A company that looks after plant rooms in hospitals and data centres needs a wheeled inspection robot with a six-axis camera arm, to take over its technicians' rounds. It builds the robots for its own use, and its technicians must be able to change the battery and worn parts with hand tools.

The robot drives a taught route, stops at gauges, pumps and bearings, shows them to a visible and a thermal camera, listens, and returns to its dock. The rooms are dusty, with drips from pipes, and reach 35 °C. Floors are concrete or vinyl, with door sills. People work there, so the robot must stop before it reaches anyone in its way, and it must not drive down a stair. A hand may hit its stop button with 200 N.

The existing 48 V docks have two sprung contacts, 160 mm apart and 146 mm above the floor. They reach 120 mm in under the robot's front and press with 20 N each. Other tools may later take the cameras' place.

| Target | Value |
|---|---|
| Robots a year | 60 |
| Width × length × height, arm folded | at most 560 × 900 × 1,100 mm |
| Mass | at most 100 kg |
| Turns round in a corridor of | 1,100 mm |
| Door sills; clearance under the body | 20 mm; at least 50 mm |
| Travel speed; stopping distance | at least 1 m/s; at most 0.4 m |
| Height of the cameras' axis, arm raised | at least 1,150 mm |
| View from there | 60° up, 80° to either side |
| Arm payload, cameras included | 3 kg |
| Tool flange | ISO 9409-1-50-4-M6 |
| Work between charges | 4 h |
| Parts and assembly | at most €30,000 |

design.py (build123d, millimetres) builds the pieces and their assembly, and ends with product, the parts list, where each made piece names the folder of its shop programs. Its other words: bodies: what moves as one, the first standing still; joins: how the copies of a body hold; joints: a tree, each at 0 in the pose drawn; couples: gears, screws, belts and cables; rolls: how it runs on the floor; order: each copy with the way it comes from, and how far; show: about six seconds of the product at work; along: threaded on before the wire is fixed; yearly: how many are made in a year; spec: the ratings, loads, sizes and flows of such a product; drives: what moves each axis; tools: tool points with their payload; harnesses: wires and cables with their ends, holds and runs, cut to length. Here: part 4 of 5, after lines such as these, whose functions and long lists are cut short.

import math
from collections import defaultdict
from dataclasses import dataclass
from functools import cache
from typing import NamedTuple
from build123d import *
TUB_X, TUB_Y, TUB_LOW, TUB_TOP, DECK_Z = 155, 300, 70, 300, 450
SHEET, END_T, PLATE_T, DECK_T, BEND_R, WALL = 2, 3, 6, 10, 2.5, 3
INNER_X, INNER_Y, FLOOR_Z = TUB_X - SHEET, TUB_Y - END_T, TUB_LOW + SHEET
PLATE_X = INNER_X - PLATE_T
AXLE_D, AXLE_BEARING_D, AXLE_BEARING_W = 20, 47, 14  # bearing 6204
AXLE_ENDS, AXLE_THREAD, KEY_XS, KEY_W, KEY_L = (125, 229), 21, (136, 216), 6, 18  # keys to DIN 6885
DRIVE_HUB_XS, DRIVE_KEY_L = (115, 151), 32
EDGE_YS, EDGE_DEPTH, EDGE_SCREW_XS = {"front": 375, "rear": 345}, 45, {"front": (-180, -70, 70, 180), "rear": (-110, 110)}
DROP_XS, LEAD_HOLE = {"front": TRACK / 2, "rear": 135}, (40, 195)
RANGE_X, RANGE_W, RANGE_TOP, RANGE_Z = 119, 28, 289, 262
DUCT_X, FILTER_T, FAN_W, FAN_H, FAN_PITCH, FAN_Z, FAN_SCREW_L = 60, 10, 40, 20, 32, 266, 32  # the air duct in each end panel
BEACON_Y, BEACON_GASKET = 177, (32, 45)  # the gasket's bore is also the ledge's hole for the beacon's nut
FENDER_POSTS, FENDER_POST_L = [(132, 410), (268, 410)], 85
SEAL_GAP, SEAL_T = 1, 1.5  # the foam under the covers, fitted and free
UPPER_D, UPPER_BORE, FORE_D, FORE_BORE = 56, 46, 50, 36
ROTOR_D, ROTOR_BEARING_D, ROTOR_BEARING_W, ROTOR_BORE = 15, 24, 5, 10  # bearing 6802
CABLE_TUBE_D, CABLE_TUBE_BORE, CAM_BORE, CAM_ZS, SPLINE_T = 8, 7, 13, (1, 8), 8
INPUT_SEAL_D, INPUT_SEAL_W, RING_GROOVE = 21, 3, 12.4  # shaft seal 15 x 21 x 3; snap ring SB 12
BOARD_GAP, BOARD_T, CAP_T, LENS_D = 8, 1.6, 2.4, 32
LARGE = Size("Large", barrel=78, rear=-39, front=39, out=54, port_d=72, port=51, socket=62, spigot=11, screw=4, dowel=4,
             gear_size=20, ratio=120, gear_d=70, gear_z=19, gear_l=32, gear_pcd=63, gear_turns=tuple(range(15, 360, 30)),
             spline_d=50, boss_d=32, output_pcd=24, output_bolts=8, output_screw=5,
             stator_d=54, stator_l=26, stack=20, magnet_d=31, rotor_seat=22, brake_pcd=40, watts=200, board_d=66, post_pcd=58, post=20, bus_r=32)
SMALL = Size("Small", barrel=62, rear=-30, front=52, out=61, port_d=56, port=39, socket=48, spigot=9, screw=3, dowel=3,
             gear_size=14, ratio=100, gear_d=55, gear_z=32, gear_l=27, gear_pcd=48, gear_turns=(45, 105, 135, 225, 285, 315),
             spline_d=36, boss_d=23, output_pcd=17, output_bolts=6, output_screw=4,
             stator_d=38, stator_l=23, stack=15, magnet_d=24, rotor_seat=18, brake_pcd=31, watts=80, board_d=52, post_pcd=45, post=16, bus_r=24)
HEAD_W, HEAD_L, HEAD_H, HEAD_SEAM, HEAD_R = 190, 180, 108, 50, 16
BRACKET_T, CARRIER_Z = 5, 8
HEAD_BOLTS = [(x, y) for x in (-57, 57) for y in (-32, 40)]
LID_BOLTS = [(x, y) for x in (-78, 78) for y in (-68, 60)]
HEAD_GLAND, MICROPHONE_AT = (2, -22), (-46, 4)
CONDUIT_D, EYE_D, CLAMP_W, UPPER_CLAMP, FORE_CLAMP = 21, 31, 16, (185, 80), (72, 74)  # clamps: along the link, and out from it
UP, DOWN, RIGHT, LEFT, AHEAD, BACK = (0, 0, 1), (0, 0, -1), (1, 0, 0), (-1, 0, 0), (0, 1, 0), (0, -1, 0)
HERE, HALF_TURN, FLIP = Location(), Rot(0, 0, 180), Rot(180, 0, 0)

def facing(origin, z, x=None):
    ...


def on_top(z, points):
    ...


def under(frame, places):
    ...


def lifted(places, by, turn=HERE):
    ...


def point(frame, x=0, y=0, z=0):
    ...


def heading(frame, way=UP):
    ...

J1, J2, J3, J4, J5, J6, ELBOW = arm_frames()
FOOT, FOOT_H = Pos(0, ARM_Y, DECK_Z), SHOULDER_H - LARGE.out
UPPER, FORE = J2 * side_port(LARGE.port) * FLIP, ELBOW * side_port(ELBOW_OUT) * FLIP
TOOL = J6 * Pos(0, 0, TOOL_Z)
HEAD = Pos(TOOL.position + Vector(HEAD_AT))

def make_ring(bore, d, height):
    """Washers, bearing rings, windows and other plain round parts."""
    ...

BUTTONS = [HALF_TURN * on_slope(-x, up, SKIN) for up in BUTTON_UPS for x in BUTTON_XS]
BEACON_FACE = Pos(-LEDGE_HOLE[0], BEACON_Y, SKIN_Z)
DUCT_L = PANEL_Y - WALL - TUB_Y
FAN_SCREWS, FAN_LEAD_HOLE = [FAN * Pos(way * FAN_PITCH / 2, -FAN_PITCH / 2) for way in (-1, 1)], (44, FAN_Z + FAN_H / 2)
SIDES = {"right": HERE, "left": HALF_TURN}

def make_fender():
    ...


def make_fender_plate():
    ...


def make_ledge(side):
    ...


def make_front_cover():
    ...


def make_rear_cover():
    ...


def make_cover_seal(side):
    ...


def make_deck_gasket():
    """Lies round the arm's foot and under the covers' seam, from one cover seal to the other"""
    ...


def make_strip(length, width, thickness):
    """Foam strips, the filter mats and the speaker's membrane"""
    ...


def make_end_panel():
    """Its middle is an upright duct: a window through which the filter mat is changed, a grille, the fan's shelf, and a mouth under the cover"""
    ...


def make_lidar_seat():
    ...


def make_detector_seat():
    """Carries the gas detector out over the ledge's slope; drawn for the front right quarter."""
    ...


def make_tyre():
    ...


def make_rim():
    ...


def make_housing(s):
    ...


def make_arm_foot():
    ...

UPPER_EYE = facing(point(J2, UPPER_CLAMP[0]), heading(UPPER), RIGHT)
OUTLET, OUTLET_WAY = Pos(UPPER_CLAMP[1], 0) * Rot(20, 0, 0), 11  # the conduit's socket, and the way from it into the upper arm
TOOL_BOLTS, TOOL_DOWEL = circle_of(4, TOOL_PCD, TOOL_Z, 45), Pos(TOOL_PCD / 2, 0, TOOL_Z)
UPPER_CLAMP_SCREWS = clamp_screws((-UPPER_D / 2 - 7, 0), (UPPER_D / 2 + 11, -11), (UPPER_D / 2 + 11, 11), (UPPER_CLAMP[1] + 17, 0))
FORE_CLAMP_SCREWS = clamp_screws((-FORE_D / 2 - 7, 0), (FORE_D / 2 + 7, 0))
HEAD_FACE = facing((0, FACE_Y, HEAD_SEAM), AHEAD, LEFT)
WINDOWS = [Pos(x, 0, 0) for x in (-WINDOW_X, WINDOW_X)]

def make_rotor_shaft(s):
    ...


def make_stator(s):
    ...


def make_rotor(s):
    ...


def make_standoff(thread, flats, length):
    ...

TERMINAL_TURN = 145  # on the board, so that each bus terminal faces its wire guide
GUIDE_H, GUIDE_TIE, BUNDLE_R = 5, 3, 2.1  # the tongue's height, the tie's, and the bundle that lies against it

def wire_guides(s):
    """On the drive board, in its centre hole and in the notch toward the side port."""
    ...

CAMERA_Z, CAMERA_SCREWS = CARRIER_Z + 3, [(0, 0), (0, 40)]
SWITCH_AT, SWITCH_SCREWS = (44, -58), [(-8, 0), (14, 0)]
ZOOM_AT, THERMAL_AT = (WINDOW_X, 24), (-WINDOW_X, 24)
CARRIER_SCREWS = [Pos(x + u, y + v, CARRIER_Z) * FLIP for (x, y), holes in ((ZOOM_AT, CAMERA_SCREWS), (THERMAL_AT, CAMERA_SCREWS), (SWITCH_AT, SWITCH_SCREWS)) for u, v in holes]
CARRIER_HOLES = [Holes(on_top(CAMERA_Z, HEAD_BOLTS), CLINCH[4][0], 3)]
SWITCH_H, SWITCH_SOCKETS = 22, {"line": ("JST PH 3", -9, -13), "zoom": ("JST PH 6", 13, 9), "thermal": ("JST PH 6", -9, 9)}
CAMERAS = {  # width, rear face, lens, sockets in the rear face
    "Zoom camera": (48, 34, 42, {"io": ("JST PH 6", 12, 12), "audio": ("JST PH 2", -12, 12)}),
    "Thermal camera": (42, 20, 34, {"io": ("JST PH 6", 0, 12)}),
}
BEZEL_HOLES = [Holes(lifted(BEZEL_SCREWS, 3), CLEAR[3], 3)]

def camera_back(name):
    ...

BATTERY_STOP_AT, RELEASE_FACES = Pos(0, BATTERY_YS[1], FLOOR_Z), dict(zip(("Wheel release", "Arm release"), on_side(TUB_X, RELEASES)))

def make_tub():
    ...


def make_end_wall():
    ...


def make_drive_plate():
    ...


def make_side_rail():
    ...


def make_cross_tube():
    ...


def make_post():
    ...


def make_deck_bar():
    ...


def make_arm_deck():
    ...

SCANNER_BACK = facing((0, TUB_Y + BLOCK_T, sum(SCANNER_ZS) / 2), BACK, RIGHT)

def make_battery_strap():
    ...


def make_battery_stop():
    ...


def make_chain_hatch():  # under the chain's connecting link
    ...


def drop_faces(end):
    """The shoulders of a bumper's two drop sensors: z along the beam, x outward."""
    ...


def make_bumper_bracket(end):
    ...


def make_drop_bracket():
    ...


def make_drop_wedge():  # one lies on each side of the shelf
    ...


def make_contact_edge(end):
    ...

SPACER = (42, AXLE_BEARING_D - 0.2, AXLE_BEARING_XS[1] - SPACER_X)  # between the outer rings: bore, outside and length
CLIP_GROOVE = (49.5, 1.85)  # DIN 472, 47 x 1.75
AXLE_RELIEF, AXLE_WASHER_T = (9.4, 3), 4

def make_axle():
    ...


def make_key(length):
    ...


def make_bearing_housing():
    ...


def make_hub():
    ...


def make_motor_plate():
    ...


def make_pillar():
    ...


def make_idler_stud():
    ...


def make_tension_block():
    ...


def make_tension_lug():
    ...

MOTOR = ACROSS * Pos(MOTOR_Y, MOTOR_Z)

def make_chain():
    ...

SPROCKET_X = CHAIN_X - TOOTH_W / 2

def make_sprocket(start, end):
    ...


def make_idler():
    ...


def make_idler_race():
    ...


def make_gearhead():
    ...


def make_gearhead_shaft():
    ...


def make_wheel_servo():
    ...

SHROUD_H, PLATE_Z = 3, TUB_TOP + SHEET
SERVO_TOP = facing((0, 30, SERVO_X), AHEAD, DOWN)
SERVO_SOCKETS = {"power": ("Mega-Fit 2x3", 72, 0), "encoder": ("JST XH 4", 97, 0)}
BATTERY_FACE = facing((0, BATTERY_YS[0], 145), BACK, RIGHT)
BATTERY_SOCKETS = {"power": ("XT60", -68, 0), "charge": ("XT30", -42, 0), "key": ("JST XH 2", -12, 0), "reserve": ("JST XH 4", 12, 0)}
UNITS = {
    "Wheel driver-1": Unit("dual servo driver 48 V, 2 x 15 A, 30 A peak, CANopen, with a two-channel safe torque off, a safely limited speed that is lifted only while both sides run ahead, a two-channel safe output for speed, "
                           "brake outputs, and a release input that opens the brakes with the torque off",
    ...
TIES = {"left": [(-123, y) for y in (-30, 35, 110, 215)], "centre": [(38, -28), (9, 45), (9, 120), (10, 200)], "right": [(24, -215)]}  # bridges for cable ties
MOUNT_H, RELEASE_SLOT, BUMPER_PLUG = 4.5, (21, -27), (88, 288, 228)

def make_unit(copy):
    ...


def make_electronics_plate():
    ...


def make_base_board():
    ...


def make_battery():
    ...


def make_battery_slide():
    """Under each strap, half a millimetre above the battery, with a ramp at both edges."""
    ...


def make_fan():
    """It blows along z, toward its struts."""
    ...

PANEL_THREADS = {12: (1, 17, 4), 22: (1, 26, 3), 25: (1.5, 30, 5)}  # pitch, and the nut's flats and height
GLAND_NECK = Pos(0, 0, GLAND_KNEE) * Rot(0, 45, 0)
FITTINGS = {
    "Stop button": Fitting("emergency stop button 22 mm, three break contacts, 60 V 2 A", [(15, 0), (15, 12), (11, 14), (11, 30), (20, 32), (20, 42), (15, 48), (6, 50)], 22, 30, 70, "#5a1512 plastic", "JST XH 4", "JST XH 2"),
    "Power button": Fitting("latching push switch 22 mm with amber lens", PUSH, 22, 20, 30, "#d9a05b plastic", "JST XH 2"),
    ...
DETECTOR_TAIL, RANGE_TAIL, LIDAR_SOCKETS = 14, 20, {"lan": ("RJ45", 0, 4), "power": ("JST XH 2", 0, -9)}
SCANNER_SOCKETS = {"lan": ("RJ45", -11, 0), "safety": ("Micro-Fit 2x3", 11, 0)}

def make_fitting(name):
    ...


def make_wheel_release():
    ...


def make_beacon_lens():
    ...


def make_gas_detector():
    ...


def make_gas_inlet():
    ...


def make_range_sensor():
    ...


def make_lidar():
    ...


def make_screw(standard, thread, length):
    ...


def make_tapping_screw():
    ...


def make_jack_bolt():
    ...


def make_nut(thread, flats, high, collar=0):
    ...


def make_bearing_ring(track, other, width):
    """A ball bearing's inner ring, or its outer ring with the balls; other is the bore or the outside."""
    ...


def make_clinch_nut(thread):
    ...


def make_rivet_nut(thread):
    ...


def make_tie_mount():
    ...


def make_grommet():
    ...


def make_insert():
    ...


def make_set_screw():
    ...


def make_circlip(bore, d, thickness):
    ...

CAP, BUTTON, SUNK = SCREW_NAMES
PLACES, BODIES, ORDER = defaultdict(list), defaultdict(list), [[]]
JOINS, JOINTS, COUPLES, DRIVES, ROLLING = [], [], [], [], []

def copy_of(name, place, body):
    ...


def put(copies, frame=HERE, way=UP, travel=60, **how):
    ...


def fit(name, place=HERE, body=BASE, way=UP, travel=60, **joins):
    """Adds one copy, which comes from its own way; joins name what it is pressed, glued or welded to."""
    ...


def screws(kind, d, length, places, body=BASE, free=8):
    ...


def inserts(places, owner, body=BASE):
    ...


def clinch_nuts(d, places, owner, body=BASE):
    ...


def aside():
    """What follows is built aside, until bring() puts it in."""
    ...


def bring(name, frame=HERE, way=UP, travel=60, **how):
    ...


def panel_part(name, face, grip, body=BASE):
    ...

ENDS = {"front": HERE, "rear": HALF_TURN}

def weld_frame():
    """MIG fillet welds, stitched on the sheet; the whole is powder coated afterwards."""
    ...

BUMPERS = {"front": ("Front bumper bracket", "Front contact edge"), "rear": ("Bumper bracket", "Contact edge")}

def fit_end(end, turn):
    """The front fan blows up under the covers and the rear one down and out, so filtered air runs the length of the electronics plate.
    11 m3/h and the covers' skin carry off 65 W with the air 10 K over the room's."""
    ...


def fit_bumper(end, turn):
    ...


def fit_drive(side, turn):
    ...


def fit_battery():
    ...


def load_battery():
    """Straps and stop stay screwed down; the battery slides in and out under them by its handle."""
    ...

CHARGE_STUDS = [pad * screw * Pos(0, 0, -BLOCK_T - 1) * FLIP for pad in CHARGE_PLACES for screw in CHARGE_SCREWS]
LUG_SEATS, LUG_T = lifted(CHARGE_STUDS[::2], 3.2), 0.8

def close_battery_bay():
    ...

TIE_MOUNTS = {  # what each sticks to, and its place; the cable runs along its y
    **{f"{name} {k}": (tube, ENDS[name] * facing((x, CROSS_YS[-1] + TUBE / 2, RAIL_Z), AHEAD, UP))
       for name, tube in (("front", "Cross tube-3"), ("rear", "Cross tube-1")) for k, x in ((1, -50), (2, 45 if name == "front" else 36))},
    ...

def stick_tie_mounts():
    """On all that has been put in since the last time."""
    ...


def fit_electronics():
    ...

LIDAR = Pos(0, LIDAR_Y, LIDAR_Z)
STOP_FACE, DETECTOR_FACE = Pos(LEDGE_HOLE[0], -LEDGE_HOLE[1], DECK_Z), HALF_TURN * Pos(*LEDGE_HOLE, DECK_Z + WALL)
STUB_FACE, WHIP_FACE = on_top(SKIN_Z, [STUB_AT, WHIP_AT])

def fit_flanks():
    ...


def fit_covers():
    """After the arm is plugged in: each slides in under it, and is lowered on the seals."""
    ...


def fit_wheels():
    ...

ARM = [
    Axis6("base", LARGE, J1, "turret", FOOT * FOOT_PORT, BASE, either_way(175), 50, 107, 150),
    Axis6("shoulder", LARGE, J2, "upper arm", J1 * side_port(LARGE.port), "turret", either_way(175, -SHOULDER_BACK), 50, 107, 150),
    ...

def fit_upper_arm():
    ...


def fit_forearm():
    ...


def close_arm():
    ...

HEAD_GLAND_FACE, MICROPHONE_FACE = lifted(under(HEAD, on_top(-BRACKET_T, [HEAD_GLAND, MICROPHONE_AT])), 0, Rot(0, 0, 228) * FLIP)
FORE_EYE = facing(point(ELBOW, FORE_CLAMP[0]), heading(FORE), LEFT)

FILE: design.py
def fit_head():
    body, face = "head", HEAD * HEAD_FACE
    fit("Dowel 6x12", J6 * TOOL_DOWEL * Pos(0, 0, -7), body, press="Tool flange-1")
    aside()
    fit("Head shell", HEAD, body)
    fit("Head bracket", HEAD, body, DOWN)
    panel_part("Conduit gland", HEAD_GLAND_FACE, BRACKET_T + WALL, body)
    panel_part("Microphone", MICROPHONE_FACE, BRACKET_T + WALL, body)
    aside()
    clinch_nuts(4, under(HEAD, CARRIER_HOLES[0].places), fit("Camera carrier", HEAD, body), body)
    for name, at in (("Zoom camera", ZOOM_AT), ("Thermal camera", THERMAL_AT), ("Head switch", SWITCH_AT)):
        fit(name, HEAD * Pos(*at, CAMERA_Z), body)
    screws(BUTTON, 3, 8, under(HEAD, CARRIER_SCREWS), body)
    bring("cameras")
    screws(CAP, 4, 18, lifted(under(HEAD, on_top(-BRACKET_T, HEAD_BOLTS)), 0, FLIP), body)
    aside()
    plate, seal = fit("Face plate", face, body), copy_of("Face seal", HEAD, body)
    put([seal], in_place="wound")
    JOINS.append([seal, plate, "glue"])
    for name, at in zip(("Glass window", "Germanium window"), under(face, WINDOWS)):
        fit("Window seal", at * Pos(0, 0, -2.575), body)
        fit(name, at * Pos(0, 0, -2), body)
        fit("Window ring", at, body)
        screws(BUTTON, 3, 8, under(at, BEZEL_HOLES[0].places), body)
    bring("face")
    fit("Head seal", HEAD, body, glue="Head shell-1")
    bring("camera head", TOOL, UP, 20)
    screws(CAP, 6, 16, lifted(under(J6, TOOL_BOLTS), BRACKET_T), body)
    aside()
    inserts(lifted(under(HEAD, on_top(HEAD_SEAM + 3, LID_BOLTS)), 0, FLIP), fit("Head lid", HEAD, body), body)
    bring("lid")
    screws(CAP, 4, 10, lifted(under(HEAD, on_top(HEAD_SEAM - 2, LID_BOLTS)), 0, FLIP), body, free=60)
    fit("Upper outlet half", UPPER_EYE, "upper arm", AHEAD, 35)
    fit("Lower outlet half", UPPER_EYE, "upper arm", BACK, 35)
    for turn in (HERE, FLIP):
        fit("Forearm clamp", FORE_EYE * turn, "forearm", AHEAD, 35)
    for at, bolts, link_body in ((UPPER_EYE, UPPER_CLAMP_SCREWS, "upper arm"), (FORE_EYE, FORE_CLAMP_SCREWS, "forearm")):
        screws(CAP, 4, 20, under(at, bolts), link_body)
        for place in under(at * FLIP, bolts):
            fit("Nut M4", place, link_body, travel=40)


def put_together():
    weld_frame()
    for end, turn in ENDS.items():
        fit_end(end, turn)
    fit_battery()
    for side, turn in SIDES.items():
        fit_drive(side, turn)
    load_battery()
    for name, face in RELEASE_FACES.items():
        panel_part(name, face, SHEET)
    for end, turn in ENDS.items():
        fit_bumper(end, turn)
    stick_tie_mounts()
    fit_electronics()
    fit_flanks()
    fit_wheels()
    fit_upper_arm()
    fit_covers()
    fit_forearm()
    close_arm()
    fit_head()
    close_battery_bay()


put_together()


# ---------------------------------------------------------------- wiring
# Rails, with their load and their fuse on the base board:
#   48 V      battery, 25 Ah, switched by the power button; fuse 30 A
#   charge    pads or socket, through ideal diodes to the battery's own charge port; 5 A, fuse 7.5 A. A plug in the socket keeps the drives off
#   drives    48 V behind both contactors in series, which close 0.5 s after a resistor has begun to charge the drives
#             wheels 20 A at their rating, fuse 25 A: the tyres slip at 21 A, and peak torque is for a kerb, at a crawl
#             arm 14.4 A with all six axes at rated torque and full speed, fuse 15 A
#   12 V      converter, 100 W; computer and router 2.6 A, fuse 4 A; fans 0.2 A, fuse 0.5 A
#   24 V      converter, 75 W; safety relay and scanner 0.75 A, fuse 1 A; sensors, lidar and beacon 1.25 A, fuse 1.5 A; head 0.4 A, fuse 1 A
#   reserve   48 V, limited to 1 A in the battery, which keeps it live when switched off or run down; for the brake releases only
# What reaches what:
#   wheel motors, their brakes and encoders    wheel driver            "... motor" and "... encoder"
#   arm motors, their sensors and brakes       own drive board         "... phases", "... sensors" and "... brake"; the boards hang on "... bus"
#   arm encoders                               chips under the drive board, no cable
#   stop and reset, contact edges, scanner     safety relay            "Stop", "Reset", "... edge"; it drops and watches both contactors by "Coils",
#                                                                      which takes power from all motors and lets all spring brakes close
#   wheels' speed and torque, arm's pose       safety relay            "Wheel safety" and "Arm safety", each signal on two channels
#   wheel release, arm release                 driver and controller   "Release"; while held, they free the brakes with the contactors open. The wheels' key
#                                                                      is in series with the stop button; once that is pulled out, the drives still wait for reset
#   range and drop sensors, fans               base board              "... loom", "... fan", and "... drop" on each bumper
#   gas detector, beacon, lidar's supply       base board              "Gas" and "Front loom"
#   lidar, scanner, service socket, aerials    router                  "... LAN", "... aerial"
#   cameras                                    arm controller          "Head LAN" and "Head supply", a twisted pair of "Arm bus", then "Conduit"
#   inertial unit, speaker                     computer                "Inertial unit" and "Speaker"; microphone: zoom camera
# The wheel driver safely limits the speed to 0.25 m/s, from which the robot stops in 17 mm, within the edges' overtravel. It lifts that limit
# only while both sides run forward, within a tenth of each other. It has torque only by DRIVE, which the safety relay gives only while it has FOLDED from the arm.
# While the driver reports SLOW, the relay selects the scanner's SHORT field, which ends at the edge's nose, so the robot can dock, turn and back off a wall.
# Otherwise it selects the LONG field, which reaches 500 mm past the edge; from 1.17 m/s the robot stops in 240. A broken wire gives the LONG field or a stop.
# The front drop sensors see the floor 370 mm ahead of the tyres: 240 to stop, 60 for the way over base board and CAN, and 70 to spare.
BUS, CAN = ["+48V", "GND"], ["CAN_H", "CAN_L"]
HEAD_PAIR = ["HEAD_P", "HEAD_N"]  # 100BASE-T1, with the head's 24 V on the same pair
DRIVE_PINS = {"side": BUS, "centre": BUS, "motor": ["U", "V", "W"], "brake": ["BRAKE_48V", "BRAKE"], "side CAN": CAN, "centre CAN": CAN,
              "sensors": ["+3V3", "GND", "HALL_U", "HALL_V", "HALL_W", "WINDING"]}
END_SENSORS = ("range1", "range2", "drop1", "drop2")
BASE_PINS = {
    "battery": ["GND", "BATTERY"], "contactors": ["+48V", "DRIVES"], "wheels": ["GND", "WHEELS"], "arm": ["GND", "ARM"],
    "charging pads": ["GND", "PADS"], "charge socket": ["GND", "SOCKET"], "12 V": ["TO_12V", "GND", "+12V", "GND"], "24 V": ["TO_24V", "GND", "+24V", "GND"], "charge port": ["GND", "PACK"],
    "plate": ["12V_PLATE", "GND", *CAN, "12V_PLATE", "GND", *CAN, "GND", *CAN, "GND", "24V_RELAY", "GND", "SAFE_IN", "PLUGGED"],
    **{end: [*(net for sensor in END_SENSORS for net in ("24V_OUT", "GND", f"{end}_{sensor}_IN".upper())), "12V_OUT", "FANS"] for end in ENDS},
    "head": ["24V_HEAD", "GND"], "beacon": ["24V_OUT", "BEACON"], "gas": ["24V_OUT", "GND", "GAS"], "lidar": ["24V_OUT", "GND"],
}
HARNESSES = []
CUT = {  # free lengths, stretch by stretch
    "Release": [170, 260, 145, 160, 90, 200, 255, 160], "Battery": [190, 185, 185, 180], "Contactors": [85, 160], "Contactor link": [44], "Wheel supply": [100],
    "Arm supply": [185], "12 V": [165], "24 V": [170], "Control loom": [95, 135, 100, 90, 110, 105, 80, 85, 105], "Coils": [75, 75], "Inertial unit": [80],
    "Speaker": [105], "Computer LAN": [155], "Head LAN": [125], "Head supply": [105, 160], "Right motor": [110, 140], "Right encoder": [105, 145],
    "Left motor": [280], "Left encoder": [295], "Front edge": [382, 115, 145, 150, 228, 155], "Rear edge": [415, 135, 130],
    "Wheel safety": [105], "Arm safety": [80], "Scanner LAN": [215, 160], "Front fan": [48], "Rear fan": [48],
    "Front loom": [100, 78, 85, 100, 100, 70, 70, 160, 75, 80, 110, 225, 125, 75, 115, 210, 65, 245], "Rear loom": [105, 88, 90, 85, 100, 205],
    "Front drop": [85, 115, 155, 75, 120], "Rear drop": [85, 105, 82, 60, 45],
    "Stop": [220], "Gas": [125], "Key": [320], "Reset": [265, 125], "Charge": [190], "Service LAN": [160, 335], "Lidar LAN": [165], "Whip aerial": [165],
    "Stub aerial": [190, 125], "Arm bus": [110, 105, 95, 215, 162, 120, 170, 135, 46, 46], "Wrist pitch bus": [400], "Wrist yaw bus": [135], "Wrist roll bus": [135],
    "Zoom camera": [50], "Thermal camera": [110], "Microphone": [110], "Conduit": [41, 1190, 140],
}
JOINT_CUT = {  # under each cap
    LARGE: {"centre": 28, "side": 29, "centre CAN": 26, "side CAN": 35, "motor": 60, "sensors": 45, "brake": 80},
    SMALL: {"centre": 21, "side": 23, "centre CAN": 26, "side CAN": 26, "motor": 60, "sensors": 33, "brake": 70},
}
COLOURS = {"GND": "black", "CAN_H": "yellow", "CAN_L": "green", "U": "brown", "V": "grey", "W": "blue", "BRAKE": "white", "FANS": "blue", "BEACON": "blue",
           "HEAD_P": "orange", "HEAD_N": "violet"}


def end(copy, by, frame, **more):
    return {"on": copy, "by": by, "at": point(frame), "out": heading(frame), "row": heading(frame, RIGHT), **more}


def in_shroud(copy, top, socket_at, **more):
    plug, x, y = socket_at
    return end(copy, plug, top * Pos(x, y, SHROUD_H), **more)


def on_unit(name, socket_name, number=1, **more):
    unit = UNITS[copy := f"{name}-{number}"]
    return in_shroud(copy, unit.place * Pos(0, 0, unit.size[2]), unit.sockets[socket_name], keyed="colour rings and coding pins", **more)


def on_fitting(name, face, number=1, **more):
    plug, place = FITTINGS[name].sockets[number - 1]
    return end(f"{name}-1", plug or "lead", face * place, keyed="colour of the housing", **more)


def on_scanner(name, **more):
    return in_shroud("Safety scanner-1", SCANNER_BACK, SCANNER_SOCKETS[name], **more)


def on_board(name, copy="Base board-1", pins=BASE_PINS, **more):
    return {"board": copy, "ref": f"J{list(pins).index(name) + 1}", "keyed": "colour of the housing, and reach", **more}


def on_battery(name, **more):
    return in_shroud("Battery-1", BATTERY_FACE, BATTERY_SOCKETS[name], **more)


def copy_at(name, place):
    return f"{name}-{PLACES[name].index(place) + 1}"


def tie(copy, at, along=AHEAD):
    return {"tie": copy, "at": list(at), "along": list(along)}


def mount_tie(name, lift):
    place = TIE_MOUNTS[name][1]
    return tie(copy_at("Tie mount", place), point(place, z=MOUNT_H + lift), heading(place, AHEAD))


def plate_ties(row, lift):
    return {f"t{k}": tie("Electronics plate-1", (*at, PLATE_Z + lift)) for k, at in enumerate(TIES[row], 1)}


def wires(nets, size, amps, a="a", b="b", first=1, kind="silicone"):
    """One wire a net, from pin first of end a onward to pin 1 of end b onward."""
    rows = []
    for k, net in enumerate(nets):
        gauge, load = ("AWG26", 0.05) if net in CAN else (size, amps)
        rows.append([net, f"{a}.{first + k}", f"{b}.{k + 1}", f"{gauge} {kind} {COLOURS.get(net, 'white' if net.endswith('_IN') else 'red')}", load])
    return rows


def harness(name, after, ends, runs, holds=None, **cores):
    """A run is its first stop, its length unless CUT has it, the points that it is led through, its last stop, and perhaps a cover."""
    cut, laid = iter(CUT.get(name, [])), []
    for run in runs:
        words, length = run[-1] if isinstance(run[-1], dict) else {}, [] if isinstance(run[1], int) else [next(cut)]
        laid.append({"via": [run[0], *length, *run[1:len(run) - bool(words)]], **words})
    HARNESSES.append({"name": name, "after": after, "ends": ends, "holds": holds or {}, "runs": laid, **cores})


def stretches(way, *cover):
    """The runs and holds of a way from a to b, which lists points and holds in turn."""
    runs, holds = [["a"]], {}
    for stop in way:
        if isinstance(stop, dict):
            holds[name := f"t{len(holds) + 1}"] = stop
            runs[-1:] = [[*runs[-1], name, *cover], [name]]
        else:
            runs[-1].append(stop)
    return [*runs[:-1], [*runs[-1], "b", *cover]], holds


def lead(name, after, a, b, nets, size, amps, *way):
    harness(name, after, {"a": a, "b": b}, *stretches(way, *[TWISTED] * ("CAN_H" in nets)), wires=wires(nets, size, amps))


def patch(name, after, a, b, kind, *way):
    harness(name, after, {"a": a, "b": b}, *stretches(way), cables=[{**kind, "from": "a", "to": "b"}])


LAN, COAX, TWISTED, BRAID = {"kind": "Cat6", "d": 3.8}, {"kind": "coax", "d": 2.5}, {"cover": "twisted"}, {"cover": "braid"}
BAY_OPEN, PLATE_IN = (copy_at("Tie mount", TIE_MOUNTS[name][1]) for name in ("rear drop 2", "supply"))
FLANKS_ON, TORSION = "@left flank", "PTFE flex"


def bus_amps(axes):
    """What joints draw at their rated torque and full speed, at 65% efficiency and with their 4 W brakes open."""
    return round(sum(axis.rated * math.radians(axis.speed) / 0.65 + 4 for axis in axes) / 48, 1)


def wire_releases():
    x, y = RELEASE_SLOT
    ends = {"a": on_battery("reserve"), "wheels": on_unit("Wheel driver", "release", after=PLATE_IN), "arm": on_unit("Arm controller", "release", after=PLATE_IN),
            "stop": on_fitting("Stop button", STOP_FACE, 2, after=FLANKS_ON), **{f"switch{k}": on_fitting(name, face) for k, (name, face) in enumerate(RELEASE_FACES.items(), 1)}}
    runs = [["a", (14, -272, 175), (x, -278, 255), "t1"], ["t1", (x, -160, 272), (x, -35, 268), "t2", BRAID], ["t2", (45, -20, 255), "switch1"], ["t2", (45, -45, 255), "switch2"],
            ["t2", (x - 4, y + 12, 350), "wheels"], ["t2", (28, -8, 360), (76, 42, 380), "arm"], ["t2", (x + 4, y + 2, 350), (45, -26, 420), (98, -45, 438), "t3"], ["t3", (112, -130, 410), (122, -170, 384), "stop"]]
    links = (("RESERVE", "a.1", "switch1.1"), ("KEY_TURNED", "switch1.2", "stop.1"), ("FREE_WHEELS", "stop.2", "wheels.1"), ("GND", "a.3", "wheels.2"),
             ("RESERVE", "a.2", "switch2.1"), ("FREE_ARM", "switch2.2", "arm.1"), ("GND", "a.4", "arm.2"))
    holds = {**{f"t{k}": mount_tie(f"reserve {k}", 2) for k in (1, 2)}, "t3": {**mount_tie("key", 1.5), "after": FLANKS_ON}}
    harness("Release", BAY_OPEN, ends, runs, holds, wires=[[net, a, b, f"AWG24 silicone {COLOURS.get(net, 'red')}", 0.6] for net, a, b in links])


def wire_plate():
    last = {"after": "@charging contacts"}
    harness("Battery", PLATE_IN, {"a": on_board("battery"), "b": on_battery("power", **last), "c": on_board("charge port"), "d": on_battery("charge", **last)},
            [["a", (-12, -200, 365), (-55, -260, 338), "t1"], ["t1", (-68, -280, 185), "b"], ["c", (-56, -190, 365), (-72, -255, 330), "t1"], ["t1", (-46, -272, 185), "d"]],
            {"t1": mount_tie("battery", 5)}, wires=[*wires(BASE_PINS["battery"], "AWG12", 23), *wires(BASE_PINS["charge port"], "AWG18", 5, "c", "d")])
    harness("Contactors", PLATE_IN, {"a": on_board("contactors"), "b": on_unit("Contactor", "in"), "c": on_unit("Contactor", "out", 2)},
            [["a", (44, -122, 376), "b"], ["a", (45, -136, 380), (100, -130, 388), "c"]],
            wires=[*wires(["+48V"], "AWG12", 23), *wires(["DRIVES"], "AWG12", 23, b="c", first=2)])
    lead("Contactor link", PLATE_IN, on_unit("Contactor", "out"), on_unit("Contactor", "in", 2), ["LINK"], "AWG12", 23)
    lead("Wheel supply", PLATE_IN, on_board("wheels"), on_unit("Wheel driver", "power"), BASE_PINS["wheels"], "AWG14", 20)
    lead("Arm supply", PLATE_IN, on_board("arm"), on_unit("Arm controller", "power"), BASE_PINS["arm"], "AWG16", bus_amps(ARM))
    lead("12 V", PLATE_IN, on_board("12 V"), on_unit("Converter 12 V", "io"), BASE_PINS["12 V"], "AWG18", 2.8, (-40, -200, 345), (20, -215, 340))
    lead("24 V", PLATE_IN, on_board("24 V"), on_unit("Converter 24 V", "io"), BASE_PINS["24 V"], "AWG22", 2.4, (-10, -150, 350), (60, -178, 350))
    nets = BASE_PINS["plate"]
    harness("Control loom", PLATE_IN,
            {"a": on_board("plate"), "computer": on_unit("Computer", "power"), "router": on_unit("Router", "power"), "wheels": on_unit("Wheel driver", "can"),
             "arm": on_unit("Arm controller", "can"), "relay": on_unit("Safety relay", "power")},
            [["a", "wheels", TWISTED], ["a", (-25, -62, 345), (25, -54, 318), "t1", TWISTED], ["t1", (44, -8, 330), "relay"], ["t1", (36, 18, 306), "t2", TWISTED],
             ["t2", (4, 68, 335), "computer", TWISTED], ["t2", (14, 70, 335), "arm", TWISTED], ["t2", "t3"], ["t3", "t4"], ["t4", (12, 216, 325), "router"]], plate_ties("centre", 4.5),
            wires=[wire for stop, first, count, amps in (("computer", 1, 4, 2.1), ("router", 5, 2, 0.5), ("wheels", 7, 3, 0.05), ("arm", 10, 3, 0.05), ("relay", 13, 4, 0.75))
                   for wire in wires(nets[first - 1:][:count], "AWG22", amps, b=stop, first=first)])
    harness("Coils", PLATE_IN, {"a": on_unit("Safety relay", "coils"), "b": on_unit("Contactor", "coil"), "c": on_unit("Contactor", "coil", 2)}, [["a", "b"], ["a", "c"]],
            wires=[wire for n, stop in ((1, "b"), (2, "c")) for wire in wires([f"COIL_{n}", "GND", f"MIRROR_{n}A", f"MIRROR_{n}B"], "AWG22", 0.13, b=stop, first=4 * n - 3)])
    lead("Wheel safety", PLATE_IN, on_unit("Safety relay", "wheels"), on_unit("Wheel driver", "safety"),
         ["24V_RELAY", "GND", *(f"{signal}_{n}" for signal in ("DRIVE", "SLOW") for n in (1, 2))], "AWG24", 0.05)
    lead("Arm safety", PLATE_IN, on_unit("Safety relay", "arm"), on_unit("Arm controller", "safety"), ["24V_RELAY", "GND", "FOLDED_1", "FOLDED_2"], "AWG24", 0.05)
    lead("Inertial unit", PLATE_IN, on_unit("Computer", "imu"), on_unit("Inertial unit", "io"), ["+5V", "GND", "TX", "RX"], "AWG26", 0.1)
    lead("Speaker", PLATE_IN, on_unit("Computer", "speaker"), on_unit("Speaker", "io"), ["AUDIO", "GND"], "AWG24", 0.8)
    patch("Computer LAN", PLATE_IN, on_unit("Computer", "lan"), on_unit("Router", "computer"), LAN, (-16, 120, 398), (15, 170, 392))
    patch("Scanner LAN", PLATE_IN, on_unit("Router", "scanner"), on_scanner("lan"), LAN, (35, 240, 382), (-8, 280, 335), mount_tie("scanner LAN", 2), (-14, 258, 185))
    patch("Head LAN", PLATE_IN, on_unit("Arm controller", "lan"), on_unit("Router", "head"), LAN, (106, 140, 398))
    lead("Head supply", PLATE_IN, on_board("head"), on_unit("Arm controller", "tool"), BASE_PINS["head"], "AWG22", 0.4, (-48, -52, 355), mount_tie("supply", 2), (20, 28, 368))
    for number, (side, turn) in enumerate(SIDES.items(), 1):
        ways = {"right": ([(-74, 35, 374), mount_tie("motor", 4), (-58, 152, 340)], [(-100, 35, 362), mount_tie("encoder", 1.5), (-84, 150, 340)]),
                "left": ([(-20, -60, 385), (15, -145, 372), (56, -160, 335)], [(2, -55, 368), (20, -152, 360), (81, -160, 330)])}[side]
        servo = {name: in_shroud(f"Wheel servo-{number}", turn * MOTOR * SERVO_TOP, at) for name, at in SERVO_SOCKETS.items()}
        harness(f"{side.title()} motor", PLATE_IN, {"a": on_unit("Wheel driver", side), "b": servo["power"]}, *stretches(ways[0], BRAID),
                wires=[*wires("UVW", "AWG16", 8.5), *wires(["U", "V", "W", "BRAKE_24V", "BRAKE"], "AWG16", 0.3)[3:]])
        harness(f"{side.title()} encoder", PLATE_IN, {"a": on_unit("Wheel driver", f"{side} encoder"), "b": servo["encoder"]}, *stretches(ways[1], TWISTED),
                wires=wires(["+5V", "GND", "DATA_A", "DATA_B"], "AWG26", 0.15))


def wire_ends():
    for number, (name, turn) in enumerate(ENDS.items(), 1):
        at, (x, z) = lambda *xyz: point(turn, *xyz), LEAD_HOLE
        free = lambda copy, origin, way: end(copy, "lead", turn * facing(origin, way), fitted_in_place=True)
        inline = lambda way, **more: {"by": "Micro-Fit 2x3", "at": at(*BUMPER_PLUG), "out": list(way), "row": heading(turn, RIGHT), **more}
        ends = {"a": inline(DOWN, mates=f"{name.title()} loom.bumper", fitted_in_place=True)}
        holds, runs = {"y": {"at": at(x, TUB_Y + 10, z), "along": heading(turn, AHEAD)}}, [["a", at(x + 6, 283, z + 12), at(x + 1, TUB_Y, z + 1), "y"]]
        for k, face in enumerate(drop_faces(name), 1):
            ends[f"drop{k}"], holds[f"d{k}"] = free(copy_at("Drop sensor", turn * face), point(face, -10, 0, 9), heading(face, LEFT)), mount_tie(f"{name} drop {k}", 1.5)
            runs += [["y", f"d{k}"], [f"d{k}", f"drop{k}"]]
        nets = BASE_PINS[name]
        harness(f"{name.title()} drop", PLATE_IN, ends, runs, holds, wires=[*wires(nets[6:9], "AWG26", 0.1, b="drop1"), *wires(nets[9:12], "AWG26", 0.1, b="drop2", first=4)])

        u, v = FAN_LEAD_HOLE
        fan_plug = lambda way, mates: {"by": "JST PH 2", "at": at(u, INNER_Y - 16, v), "out": heading(turn, way), "row": heading(turn, RIGHT), "mates": f"{name.title()} {mates}"}
        lead(f"{name.title()} fan", PLATE_IN, fan_plug(AHEAD, "loom.fan"), free(f"Fan-{number}", (FAN_W / 2, TUB_Y + 14, v), RIGHT), nets[12:], "AWG26", 0.1)

        ends = {"a": on_board(name, fitted_in_place=True), "fan": fan_plug(BACK, "fan.a"), "bumper": inline(UP, mates=f"{name.title()} drop.a")}
        holds, runs = {}, [["c1", "c2"], ["c2", at(68, 270, 280), at(56, 258, 272), "fan"], ["c2", "bumper"]]
        for k, way in ((1, -1), (2, 1)):
            ends[f"range{k}"], holds[f"c{k}"] = free(f"Range sensor-{2 * number - 2 + k}", (way * RANGE_X, TUB_Y - RANGE_TAIL, RANGE_Z), BACK), mount_tie(f"{name} {k}", 3)
            runs.append([f"c{k}", at(95 * way, 268, 272), f"range{k}"])
        cores = [wire for stop, first, count in (("range1", 1, 3), ("range2", 4, 3), ("bumper", 7, 6), ("fan", 13, 2))
                 for wire in wires(nets[first - 1:][:count], "AWG26", 0.1, b=stop, first=first)]
        inward = [at(x, TUB_Y, z - 2), at(x - 4, 282, z + 10), at(x - 10, 279, 290), at(x - 12, 262, 322)]
        if name == "front":
            rings = [end(copy_at("Nut M4", stud), "ring M4", facing(point(seat), UP, BACK)) for stud, seat in zip(CHARGE_STUDS[::2], LUG_SEATS)]
            ends |= {"pads": on_board("charging pads"), "minus": rings[0], "plus": rings[1], "lamp": on_board("beacon"), "beacon": on_fitting("Beacon", BEACON_FACE),
                     "supply": on_board("lidar"), "lidar": in_shroud("Lidar-1", LIDAR * FLIP, LIDAR_SOCKETS["power"])}
            holds |= {**plate_ties("left", 4), "wall": mount_tie("pads", 2.5)}
            runs += [["a", "t1"], ["lamp", "t1"], ["pads", (-100, -100, 350), (-123, -70, 330), "t1"], ["t1", "t2"], ["t2", "t3"], ["t3", "t4"],
                     ["t3", (-124, 170, 340), "beacon"], ["t4", (-108, 255, 314), (-90, 277, 304), "c1", BRAID], ["c1", (-30, 280, 275), "wall"], ["wall", "minus"],
                     ["wall", (-15, 255, 200), (55, 255, 196), "plus"], ["supply", "t1"], ["t4", (-105, 245, 335), (-30, 268, 365), "lidar"]]
            cores += [*wires(BASE_PINS["beacon"], "AWG26", 0.1, "lamp", "beacon"), *wires(BASE_PINS["lidar"], "AWG26", 0.25, "supply", "lidar"),
                      *wires(["GND"], "AWG18", 5, "pads", "minus"), *wires(["PADS"], "AWG18", 5, "pads", "plus", 2)]
            inward += [(100, 252, 322), mount_tie("rail 3", 2), (128, 165, 308), (128, 135, 308), mount_tie("rail 4", 2), (128, 72, 312), (128, 35, 345)]
        else:
            runs += [["a", (-98, -200, 335), (-100, -255, 322), (-94, -282, 304), (-72, -286, 292), "c2", BRAID]]
            inward += [(60, -258, 315), (132, -250, 310), mount_tie("rail 1", 1.5), mount_tie("rail 2", 1.5), (140, -46, 345), (124, -30, 378)]
        harness(f"{name.title()} loom", PLATE_IN, ends, runs, holds, wires=cores)

        ends = {"a": free(f"{BUMPERS[name][1]}-1", (x, EDGE_YS[name], z), BACK), "b": on_unit("Safety relay", f"{name} edge", fitted_in_place=True)}
        (runs, holds), cores = stretches(inward), wires(["EDGE_A", "EDGE_B"], "AWG24", 0.01)
        if name == "front":
            ends |= {"fields": on_unit("Safety relay", "scanner", fitted_in_place=True), "scanner": on_scanner("safety", fitted_in_place=True)}
            holds["wall"] = mount_tie("scanner", 2.5)
            runs += [["scanner", (12, 272, 185), "wall", BRAID], ["wall", (16, 284, 310), (45, 258, 334), (105, 246, 330), "t1", BRAID], ["t2", (128, 74, 322), (118, 36, 378), "fields"]]
            cores += wires(["24V_RELAY", "GND", "FIELD_1", "FIELD_2", "LONG", "SHORT"], "AWG24", 0.25, "fields", "scanner")
        harness(f"{name.title()} edge", PLATE_IN, ends, runs, holds, wires=cores)


def wire_covers():
    power, reset, charge, service = BUTTONS
    harness("Stop", FLANKS_ON, {"a": on_unit("Safety relay", "stop"), "b": on_fitting("Stop button", STOP_FACE)}, *stretches([(98, -46, 398), (122, -90, 402)], BRAID),
            wires=wires(["STOP_1A", "STOP_1B", "STOP_2A", "STOP_2B"], "AWG22", 0.05))
    lead("Gas", FLANKS_ON, on_board("gas"), end("Gas detector-1", "JST XH 3", DETECTOR_FACE * Pos(0, 0, -DETECTOR_TAIL) * FLIP), BASE_PINS["gas"], "AWG24", 0.1)
    lead("Key", FLANKS_ON, on_battery("key"), on_fitting("Power button", power), ["KEY_A", "KEY_B"], "AWG24", 0.01,
         (-14, -272, 175), (-16, -278, 295))
    lead("Reset", FLANKS_ON, on_unit("Safety relay", "reset"), on_fitting("Reset button", reset), ["RESET_A", "RESET_B"], "AWG24", 0.01, (46, -38, 376), (49, -100, 318), (49, -178, 312), *plate_ties("right", 1.5).values(), (10, -245, 325))
    lead("Charge", FLANKS_ON, on_board("charge socket"), on_fitting("Charge socket", charge), BASE_PINS["charge socket"], "AWG18", 5)
    patch("Service LAN", FLANKS_ON, on_unit("Router", "service"), on_fitting("Service socket", service), LAN, (82, 150, 400), mount_tie("service", 2), (5, -130, 405), (-9, -190, 368))
    patch("Lidar LAN", FLANKS_ON, on_unit("Router", "lidar"), in_shroud("Lidar-1", LIDAR * FLIP, LIDAR_SOCKETS["lan"]), LAN)
    patch("Whip aerial", FLANKS_ON, on_unit("Router", "whip"), on_fitting("Whip aerial", WHIP_FACE), COAX)
    patch("Stub aerial", FLANKS_ON, on_unit("Router", "stub"), on_fitting("Stub aerial", STUB_FACE), COAX, (92, 170, 378), (60, 110, 405), mount_tie("aerial", 1.5), (15, -5, 395))


def head_plug(way, **more):
    """One half of the plug pair that lies between the halves of the conduit's outlet, outside the upper arm."""
    frame = UPPER_EYE * Pos(UPPER_D / 2 + 20, 0)
    return {"by": "JST PH 3", "body": "upper arm", "at": point(frame), "out": heading(frame, way), "row": heading(frame, UP), **more}


def drive_socket(axis, name, **more):
    return on_board(name, f"{axis.size.name} drive board-{ARM.index(axis) % 3 + 1}", DRIVE_PINS, **more)


def way_out(axis, name):
    """From a drive board out through the cable tube or the side port."""
    s = axis.size
    ways = {"centre": [(0, 0, s.back), (0, 0, s.web + 3)], "side": [(s.bus_r, 0, s.back + 2), (s.floor + 1, 0, -5)]}
    return [point(axis.at, *at) for at in ways[name]]


def bus_stop(axis, name):
    """Where the bus comes to a drive board: the name of its tie, the tie, its two ends, and the runs to them."""
    stop, guide = f"{name}{ARM.index(axis) + 1}", axis.at * wire_guides(axis.size)[name]
    mouth_way = heading(axis.at * FLIP * Rot(0, 0, TERMINAL_TURN), BACK)
    ends = {f"{stop}_48": drive_socket(axis, name, by="screw", out=mouth_way), f"{stop}_can": drive_socket(axis, f"{name} CAN", fitted_in_place=True)}
    runs = [[stop, JOINT_CUT[axis.size][tail], point(guide, z=GUIDE_H + 2), to, *[TWISTED] * ("CAN" in tail)] for tail, to in zip((name, f"{name} CAN"), ends)]
    return stop, tie(copy_at("Wire guide", guide), point(guide, z=GUIDE_TIE), heading(guide)), ends, runs


def wire_arm():
    """From board to board the bus lies loose, between two ties. Up to the elbow it is one harness with the cameras' pair, which passes the boards by.
    Its wires are fine-stranded PTFE without a jacket; CAN and the cameras' pair are each twisted from end to end. The ties are closed with each joint at the middle of
    its range, the shoulder upright. The shoulder twists it most: 175 degrees in the 106 mm on its axis, or 1650 a metre, of the 1710 that the thickest wires bear."""
    controller = {"deck_48": on_unit("Arm controller", "bus"), "deck_can": on_unit("Arm controller", "bus CAN"), "line": on_unit("Arm controller", "line")}
    start = "deck", mount_tie("bus", BUNDLE_R), controller, [[name, "deck", *[TWISTED] * (name != "deck_48")] for name in controller]
    ends, holds, runs, cores = {}, {}, [], []
    for k, (leaves, enters) in enumerate([(None, "centre"), ("side", "centre"), ("side", "side"), *[("centre", "side")] * 3]):
        axis, before = ARM[k], ARM[k - 1]
        (a, *_), (b, *_) = stops = bus_stop(before, leaves) if k else start, bus_stop(axis, enters)
        for stop, hold, its_ends, its_runs in stops:
            holds[stop], ends, runs = hold, ends | its_ends, runs + its_runs
        cores += [*wires(BUS, "AWG16", bus_amps(ARM[k:]), f"{a}_48", f"{b}_48", kind=TORSION), *wires(CAN, "AWG26", 0.05, f"{a}_can", f"{b}_can", kind=TORSION)]
        out, into = way_out(before, leaves) if k else [point(FOOT, z=30)], way_out(axis, enters)[::-1]
        if axis.name == "elbow":
            holds["y"], ends["head"] = {"at": point(UPPER, z=60), "along": heading(UPPER), "body": "upper arm"}, head_plug(LEFT, mates="Conduit.a", fitted_in_place=True)
            runs += [[a, *out, "y"], ["y", *into, b], ["y", point(UPPER_EYE, 16), "head", {"cover": "sleeve"}]]
            runs += [[f"centre{n}", point(at, s.bus_r / 2, -3, s.cap + CAP_T + 4), f"side{n}", TWISTED] for n, (_, s, at, *_) in enumerate(ARM[:2], 1)]
            cores += wires(HEAD_PAIR, "AWG26", 0.4, "line", "head", kind=TORSION)
        else:
            runs.append([a, *out, *[point(ELBOW, 0, 0, 15), point(ELBOW, 15)] * (before.name == "elbow"), *into, b])
        if k > 1:
            harness("Arm bus" if k == 2 else f"{axis.name.capitalize()} bus", f"@{axis.name} joint", ends, runs, holds, wires=cores)
            ends, holds, runs, cores = {}, {}, [], []


def wire_joint(axis):
    name, s, at = axis.name.capitalize(), axis.size, axis.at
    r, number, after = s.stator_d / 2, ARM.index(axis) % 3 + 1, drive_socket(axis, "motor")["board"]
    way = lambda tail, *points: (JOINT_CUT[s][tail], *(point(at, *xyz) for xyz in points))
    winding = lambda y: end(f"{s.name} stator-{number}", "lead", at * facing((0.75 - r, y, s.stator), DOWN, AHEAD))
    brake = end(f"{s.name} brake-{number}", "lead", at * facing((0.5 - r, 0, s.seat - 4), (-1, 0, -1), AHEAD))
    over = [(-20, -12, s.board - 12), (-17, -21, s.board - 7)] if s is LARGE else [(-13, -7, s.board - 13), (-5, -16, s.board - 15)]
    lead(f"{name} phases", after, winding(-1.5), drive_socket(axis, "motor", fitted_in_place=True), "UVW", *(("AWG20", 4.5) if s is LARGE else ("AWG24", 2)),
         *way("motor", (-s.lead_r - 1, -1.5, s.back), (-s.lead_r - 1, -1.5, s.board - 4), *over))
    lead(f"{name} sensors", after, winding(2.5), drive_socket(axis, "sensors"), DRIVE_PINS["sensors"], "AWG30", 0.02, *way("sensors", (0.5 - s.lead_r, 2, s.board - 4)))
    lead(f"{name} brake", after, brake, drive_socket(axis, "brake", fitted_in_place=True), DRIVE_PINS["brake"], "AWG26", 0.09,
         *way("brake", *((-s.lead_r - 3, 1.5, z) for z in (s.stator, s.board - 8))))


def wire_head():
    switch = {name: in_shroud("Head switch-1", HEAD * Pos(*SWITCH_AT, CAMERA_Z + SWITCH_H), at, keyed="either camera may take either socket") for name, at in SWITCH_SOCKETS.items()}
    camera = lambda name, at, plug: in_shroud(f"{name}-1", HEAD * Pos(*at, CAMERA_Z) * camera_back(name), CAMERAS[name][-1][plug])
    for name, at in (("Zoom", ZOOM_AT), ("Thermal", THERMAL_AT)):
        harness(f"{name} camera", "@cameras", {"a": switch[name.lower()], "b": camera(f"{name} camera", at, "io")}, [["a", "b", TWISTED]],
                wires=wires(["+12V", "GND", "TX_P", "TX_N", "RX_P", "RX_N"], "AWG26", 0.4))
    lead("Microphone", "@cameras", on_fitting("Microphone", MICROPHONE_FACE), camera("Zoom camera", ZOOM_AT, "audio"), ["MIC", "GND"], "AWG26", 0.01)
    outlet, gland = UPPER_EYE * OUTLET, HEAD_GLAND_FACE * GLAND_NECK
    grips = {"arm": {"by": "Lower outlet half-1", "at": point(outlet, z=15), "along": heading(outlet), "after": "Lower outlet half-1"},
             "head": {"by": "Conduit gland-1", "at": point(gland, z=22), "along": heading(gland)}}
    loop = [(192, -190, 530), (172, -300, 488), (112, -352, 448), (10, -345, 440), (-70, -250, 488), point(FORE_EYE, FORE_CLAMP[1]), (-27, 10, 750)]
    harness("Conduit", "@camera head", {"a": head_plug(RIGHT, mates="Arm bus.head"), "b": switch["line"]},
            [["a", point(UPPER_EYE, 70), "arm"], ["arm", *loop, "head", {"cover": "conduit 15.5"}], ["head", point(HEAD, *HEAD_GLAND, 28), point(HEAD, 18, -50, 62), "b"]], grips,
            cables=[{"kind": "2x0.08 screened twisted pair robot cable, 100 ohm", "d": 1.9, "from": "a", "to": "b",  # the screen ends on the plugs' third pin
                     "cores": [[net, str(pin), str(pin), COLOURS[net], 0.4] for pin, net in enumerate(HEAD_PAIR, 1)]}])


wire_releases()
wire_plate()
wire_ends()
wire_covers()
wire_arm()
for arm_axis in ARM:
    wire_joint(arm_axis)
wire_head()

if __name__ == "__main__":
    assembly = Compound(children=[
        *[at * make_tub() for at in PLACES["Tub"]],  # Tub
        *[at * make_drive_plate() for at in PLACES["Drive plate"]],  # Drive plate
        *[at * make_side_rail() for at in PLACES["Side rail"]],  # Side rail
        *[at * make_cross_tube() for at in PLACES["Cross tube"]],  # Cross tube
        *[at * make_end_wall() for at in PLACES["End wall"]],  # End wall
        *[at * make_clinch_nut(4) for at in PLACES["Clinch nut M4"]],  # Clinch nut M4
        *[at * make_clinch_nut(5) for at in PLACES["Clinch nut M5"]],  # Clinch nut M5
        *[at * make_post() for at in PLACES["Post"]],  # Post
        *[at * make_deck_bar() for at in PLACES["Deck bar"]],  # Deck bar
        *[at * make_rivet_nut(5) for at in PLACES["Rivet nut M5"]],  # Rivet nut M5
        *[at * make_rivet_nut(4) for at in PLACES["Rivet nut M4"]],  # Rivet nut M4
        *[at * make_end_panel() for at in PLACES["End panel"]],  # End panel
        *[at * make_insert() for at in PLACES["Insert"]],  # Insert
        *[at * make_screw(CAP, 4, 10) for at in PLACES["Cap screw M4x10"]],  # Cap screw M4x10

        *[at * make_range_sensor() for at in PLACES["Range sensor"]],  # Range sensor
        *[at * make_nut(12, *PANEL_THREADS[12][1:]) for at in PLACES["Panel nut M12"]],  # Panel nut M12
        *[at * make_grommet() for at in PLACES["Grommet"]],  # Grommet
        *[at * make_fan() for at in PLACES["Fan"]],  # Fan
        *[at * make_tapping_screw() for at in PLACES["Fan screw"]],  # Fan screw
        *[at * make_strip(2 * DUCT_X, DUCT_L, FILTER_T) for at in PLACES["Filter mat"]],  # Filter mat
        *[at * make_battery_strap() for at in PLACES["Battery strap"]],  # Battery strap
        *[at * make_battery_slide() for at in PLACES["Battery slide"]],  # Battery slide
        *[at * make_bearing_housing() for at in PLACES["Bearing housing"]],  # Bearing housing
        *[at * make_axle() for at in PLACES["Axle"]],  # Axle
        *[at * make_bearing_ring(28.6, AXLE_D, AXLE_BEARING_W) for at in PLACES["Axle bearing inner"]],  # Axle bearing inner
        *[at * make_bearing_ring(28.66, AXLE_BEARING_D, AXLE_BEARING_W) for at in PLACES["Axle bearing outer"]],  # Axle bearing outer
        *[at * make_circlip(41, CLIP_GROOVE[0], 1.75) for at in PLACES["Axle circlip"]],  # Axle circlip
        *[at * make_ring(30, AXLE_BEARING_D, 7) for at in PLACES["Axle seal"]],  # Axle seal
        *[at * make_ring(*SPACER) for at in PLACES["Bearing spacer"]],  # Bearing spacer
        *[at * make_key(KEY_L) for at in PLACES["Key"]],  # Key
        *[at * make_key(DRIVE_KEY_L) for at in PLACES["Drive key"]],  # Drive key
        *[at * make_screw(CAP, 6, 16) for at in PLACES["Cap screw M6x16"]],  # Cap screw M6x16
        *[at * make_sprocket(SPROCKET_X, PLATE_X) for at in PLACES["Sprocket"]],  # Sprocket
        *[at * make_sprocket(*DRIVE_HUB_XS) for at in PLACES["Drive sprocket"]],  # Drive sprocket
        *[at * make_ring(13, 28, AXLE_WASHER_T) for at in PLACES["Axle washer"]],  # Axle washer
        *[at * make_nut(12, 18, 10.8, 3.6) for at in PLACES["Axle nut"]],  # Axle nut
        *[at * make_hub() for at in PLACES["Hub"]],  # Hub
        *[at * make_gearhead() for at in PLACES["Gearhead"]],  # Gearhead
        *[at * make_wheel_servo() for at in PLACES["Wheel servo"]],  # Wheel servo
        *[at * make_gearhead_shaft() for at in PLACES["Gearhead shaft"]],  # Gearhead shaft
        *[at * make_motor_plate() for at in PLACES["Motor plate"]],  # Motor plate
        *[at * make_screw(SUNK, 6, 16) for at in PLACES["Sunk screw M6x16"]],  # Sunk screw M6x16
        *[at * make_set_screw() for at in PLACES["Set screw"]],  # Set screw
        *[at * make_pillar() for at in PLACES["Pillar"]],  # Pillar
        *[at * make_screw(CAP, 6, 20) for at in PLACES["Cap screw M6x20"]],  # Cap screw M6x20
        *[at * make_idler_stud() for at in PLACES["Idler stud"]],  # Idler stud
        *[at * make_idler_race() for at in PLACES["Idler race"]],  # Idler race
        *[at * make_idler() for at in PLACES["Idler"]],  # Idler
        *[at * make_ring(8.4, 16, 1.6) for at in PLACES["Idler washer"]],  # Idler washer
        *[at * make_screw(CAP, 8, 12) for at in PLACES["Cap screw M8x12"]],  # Cap screw M8x12
        *[at * make_tension_lug() for at in PLACES["Tension lug"]],  # Tension lug
        *[at * make_tension_block() for at in PLACES["Tension block"]],  # Tension block
        *[at * make_screw(CAP, 8, 35) for at in PLACES["Cap screw M8x35"]],  # Cap screw M8x35
        *[at * make_nut(6, 10, 3.2) for at in PLACES["Lock nut"]],  # Lock nut
        *[at * make_jack_bolt() for at in PLACES["Jack bolt"]],  # Jack bolt
        *[at * make_chain() for at in PLACES["Chain"]],  # Chain
        *[at * make_battery_stop() for at in PLACES["Battery stop"]],  # Battery stop
        *[at * make_screw(BUTTON, 5, 8) for at in PLACES["Button screw M5x8"]],  # Button screw M5x8
        *[at * make_battery() for at in PLACES["Battery"]],  # Battery
        *[at * make_wheel_release() for at in PLACES["Wheel release"]],  # Wheel release
        *[at * make_fitting("Arm release") for at in PLACES["Arm release"]],  # Arm release
        *[at * make_chain_hatch() for at in PLACES["Chain hatch"]],  # Chain hatch
        *[at * make_screw(BUTTON, 5, 10) for at in PLACES["Button screw M5x10"]],  # Button screw M5x10
        *[at * make_bumper_bracket("front") for at in PLACES["Front bumper bracket"]],  # Front bumper bracket
        *[at * make_contact_edge("front") for at in PLACES["Front contact edge"]],  # Front contact edge
        *[at * make_bumper_bracket("rear") for at in PLACES["Bumper bracket"]],  # Bumper bracket
        *[at * make_contact_edge("rear") for at in PLACES["Contact edge"]],  # Contact edge
        *[at * make_screw(BUTTON, 4, 8) for at in PLACES["Button screw M4x8"]],  # Button screw M4x8
        *[at * make_fitting("Drop sensor") for at in PLACES["Drop sensor"]],  # Drop sensor
        *[at * make_drop_bracket() for at in PLACES["Drop sensor bracket"]],  # Drop sensor bracket
        *[at * make_drop_wedge() for at in PLACES["Drop sensor wedge"]],  # Drop sensor wedge
        *[at * make_electronics_plate() for at in PLACES["Electronics plate"]],  # Electronics plate
        *[at * make_ring(3, 4.2, 10) for at in PLACES["Standoff"]],  # Standoff
        *[at * make_unit("Wheel driver-1") for at in PLACES["Wheel driver"]],  # Wheel driver
        *[at * make_screw(CAP, 4, 6) for at in PLACES["Cap screw M4x6"]],  # Cap screw M4x6
        *[at * make_unit("Computer-1") for at in PLACES["Computer"]],  # Computer
        *[at * make_unit("Arm controller-1") for at in PLACES["Arm controller"]],  # Arm controller
        *[at * make_unit("Router-1") for at in PLACES["Router"]],  # Router
        *[at * make_unit("Safety relay-1") for at in PLACES["Safety relay"]],  # Safety relay
        *[at * make_unit("Contactor-1") for at in PLACES["Contactor"]],  # Contactor
        *[at * make_unit("Converter 12 V-1") for at in PLACES["Converter 12 V"]],  # Converter 12 V
        *[at * make_unit("Converter 24 V-1") for at in PLACES["Converter 24 V"]],  # Converter 24 V
        *[at * make_unit("Inertial unit-1") for at in PLACES["Inertial unit"]],  # Inertial unit
        *[at * make_unit("Speaker-1") for at in PLACES["Speaker"]],  # Speaker
        *[at * make_base_board() for at in PLACES["Base board"]],  # Base board
        *[at * make_screw(BUTTON, 3, 6) for at in PLACES["Button screw M3x6"]],  # Button screw M3x6
        *[at * make_screw(CAP, 4, 12) for at in PLACES["Cap screw M4x12"]],  # Cap screw M4x12
        *[at * make_tie_mount() for at in PLACES["Tie mount"]],  # Tie mount
        *[at * make_arm_deck() for at in PLACES["Arm deck"]],  # Arm deck
        *[at * make_screw(SUNK, 8, 20) for at in PLACES["Sunk screw M8x20"]],  # Sunk screw M8x20
        *[at * make_ring(0, 6, 16) for at in PLACES["Dowel 6x16"]],  # Dowel 6x16
        *[at * make_fender_plate() for at in PLACES["Fender plate"]],  # Fender plate
        *[at * make_ledge("right") for at in PLACES["Right ledge"]],  # Right ledge
        *[at * make_standoff(5, 10, FENDER_POST_L) for at in PLACES["Fender post"]],  # Fender post
        *[at * make_fitting("Stop button") for at in PLACES["Stop button"]],  # Stop button
        *[at * make_nut(22, *PANEL_THREADS[22][1:]) for at in PLACES["Panel nut M22"]],  # Panel nut M22
        *[at * make_screw(BUTTON, 5, 16) for at in PLACES["Button screw M5x16"]],  # Button screw M5x16
        *[at * make_fender() for at in PLACES["Fender"]],  # Fender
        *[at * make_ring(5.3, 12, 0.8) for at in PLACES["Rubber washer"]],  # Rubber washer
        *[at * make_ledge("left") for at in PLACES["Left ledge"]],  # Left ledge
        *[at * make_detector_seat() for at in PLACES["Detector seat"]],  # Detector seat
        *[at * make_gas_detector() for at in PLACES["Gas detector"]],  # Gas detector
        *[at * make_gas_inlet() for at in PLACES["Gas inlet"]],  # Gas inlet
        *[at * make_nut(25, *PANEL_THREADS[25][1:]) for at in PLACES["Panel nut M25"]],  # Panel nut M25
        *[at * make_cover_seal("right") for at in PLACES["Right cover seal"]],  # Right cover seal
        *[at * make_cover_seal("left") for at in PLACES["Left cover seal"]],  # Left cover seal
        *[at * make_strip(280, 10, SEAL_T) for at in PLACES["Sill seal"]],  # Sill seal
        *[at * make_deck_gasket() for at in PLACES["Deck gasket"]],  # Deck gasket
        *[at * make_ring(*BEACON_GASKET, SEAL_T) for at in PLACES["Beacon gasket"]],  # Beacon gasket
        *[at * make_ring(4.1, 8, SEAL_GAP) for at in PLACES["Cover spacer"]],  # Cover spacer
        *[at * make_front_cover() for at in PLACES["Front cover"]],  # Front cover
        *[at * make_strip(38, 76, 0.3) for at in PLACES["Speaker membrane"]],  # Speaker membrane
        *[at * make_lidar_seat() for at in PLACES["Lidar seat"]],  # Lidar seat
        *[at * make_lidar() for at in PLACES["Lidar"]],  # Lidar
        *[at * make_fitting("Whip aerial") for at in PLACES["Whip aerial"]],  # Whip aerial
        *[at * make_fitting("Beacon") for at in PLACES["Beacon"]],  # Beacon
        *[at * make_beacon_lens() for at in PLACES["Beacon lens"]],  # Beacon lens
        *[at * make_rear_cover() for at in PLACES["Rear cover"]],  # Rear cover
        *[at * make_fitting("Power button") for at in PLACES["Power button"]],  # Power button
        *[at * make_fitting("Reset button") for at in PLACES["Reset button"]],  # Reset button
        *[at * make_fitting("Charge socket") for at in PLACES["Charge socket"]],  # Charge socket
        *[at * make_fitting("Service socket") for at in PLACES["Service socket"]],  # Service socket
        *[at * make_fitting("Stub aerial") for at in PLACES["Stub aerial"]],  # Stub aerial
        *[at * make_rim() for at in PLACES["Rim"]],  # Rim
        *[at * make_tyre() for at in PLACES["Tyre"]],  # Tyre
        *[at * make_screw(CAP, 8, 18) for at in PLACES["Cap screw M8x18"]],  # Cap screw M8x18
        *[at * make_arm_foot() for at in PLACES["Arm foot"]],  # Arm foot
        *[at * make_ring(0, 4, 8) for at in PLACES["Dowel 4x8"]],  # Dowel 4x8
        *[at * make_screw(CAP, 8, 20) for at in PLACES["Cap screw M8x20"]],  # Cap screw M8x20
        *[at * make_housing(LARGE) for at in PLACES["Large housing"]],  # Large housing
        *[at * make_stator(LARGE) for at in PLACES["Large stator"]],  # Large stator
        *[at * make_ring(20.5, 23.8, 0.7) for at in PLACES["Wave washer"]],  # Wave washer
        *[at * make_rotor_shaft(LARGE) for at in PLACES["Large rotor shaft"]],  # Large rotor shaft
        *[at * make_rotor(LARGE) for at in PLACES["Large rotor"]],  # Large rotor
        *[at * make_bearing_ring(17.9, ROTOR_D, ROTOR_BEARING_W) for at in PLACES["Rotor bearing inner"]],  # Rotor bearing inner
        *[at * make_bearing_ring(17.96, ROTOR_BEARING_D, ROTOR_BEARING_W) for at in PLACES["Rotor bearing outer"]],  # Rotor bearing outer
        *[at * make_bearing_ring(9.5, CABLE_TUBE_D, 3.5) for at in PLACES["Tube bearing inner"]],  # Tube bearing inner
        *[at * make_bearing_ring(9.56, 12, 3.5) for at in PLACES["Tube bearing outer"]],  # Tube bearing outer
        *[at * make_circlip(RING_GROOVE - 2.6, RING_GROOVE, 1) for at in PLACES["Tube circlip"]],  # Tube circlip
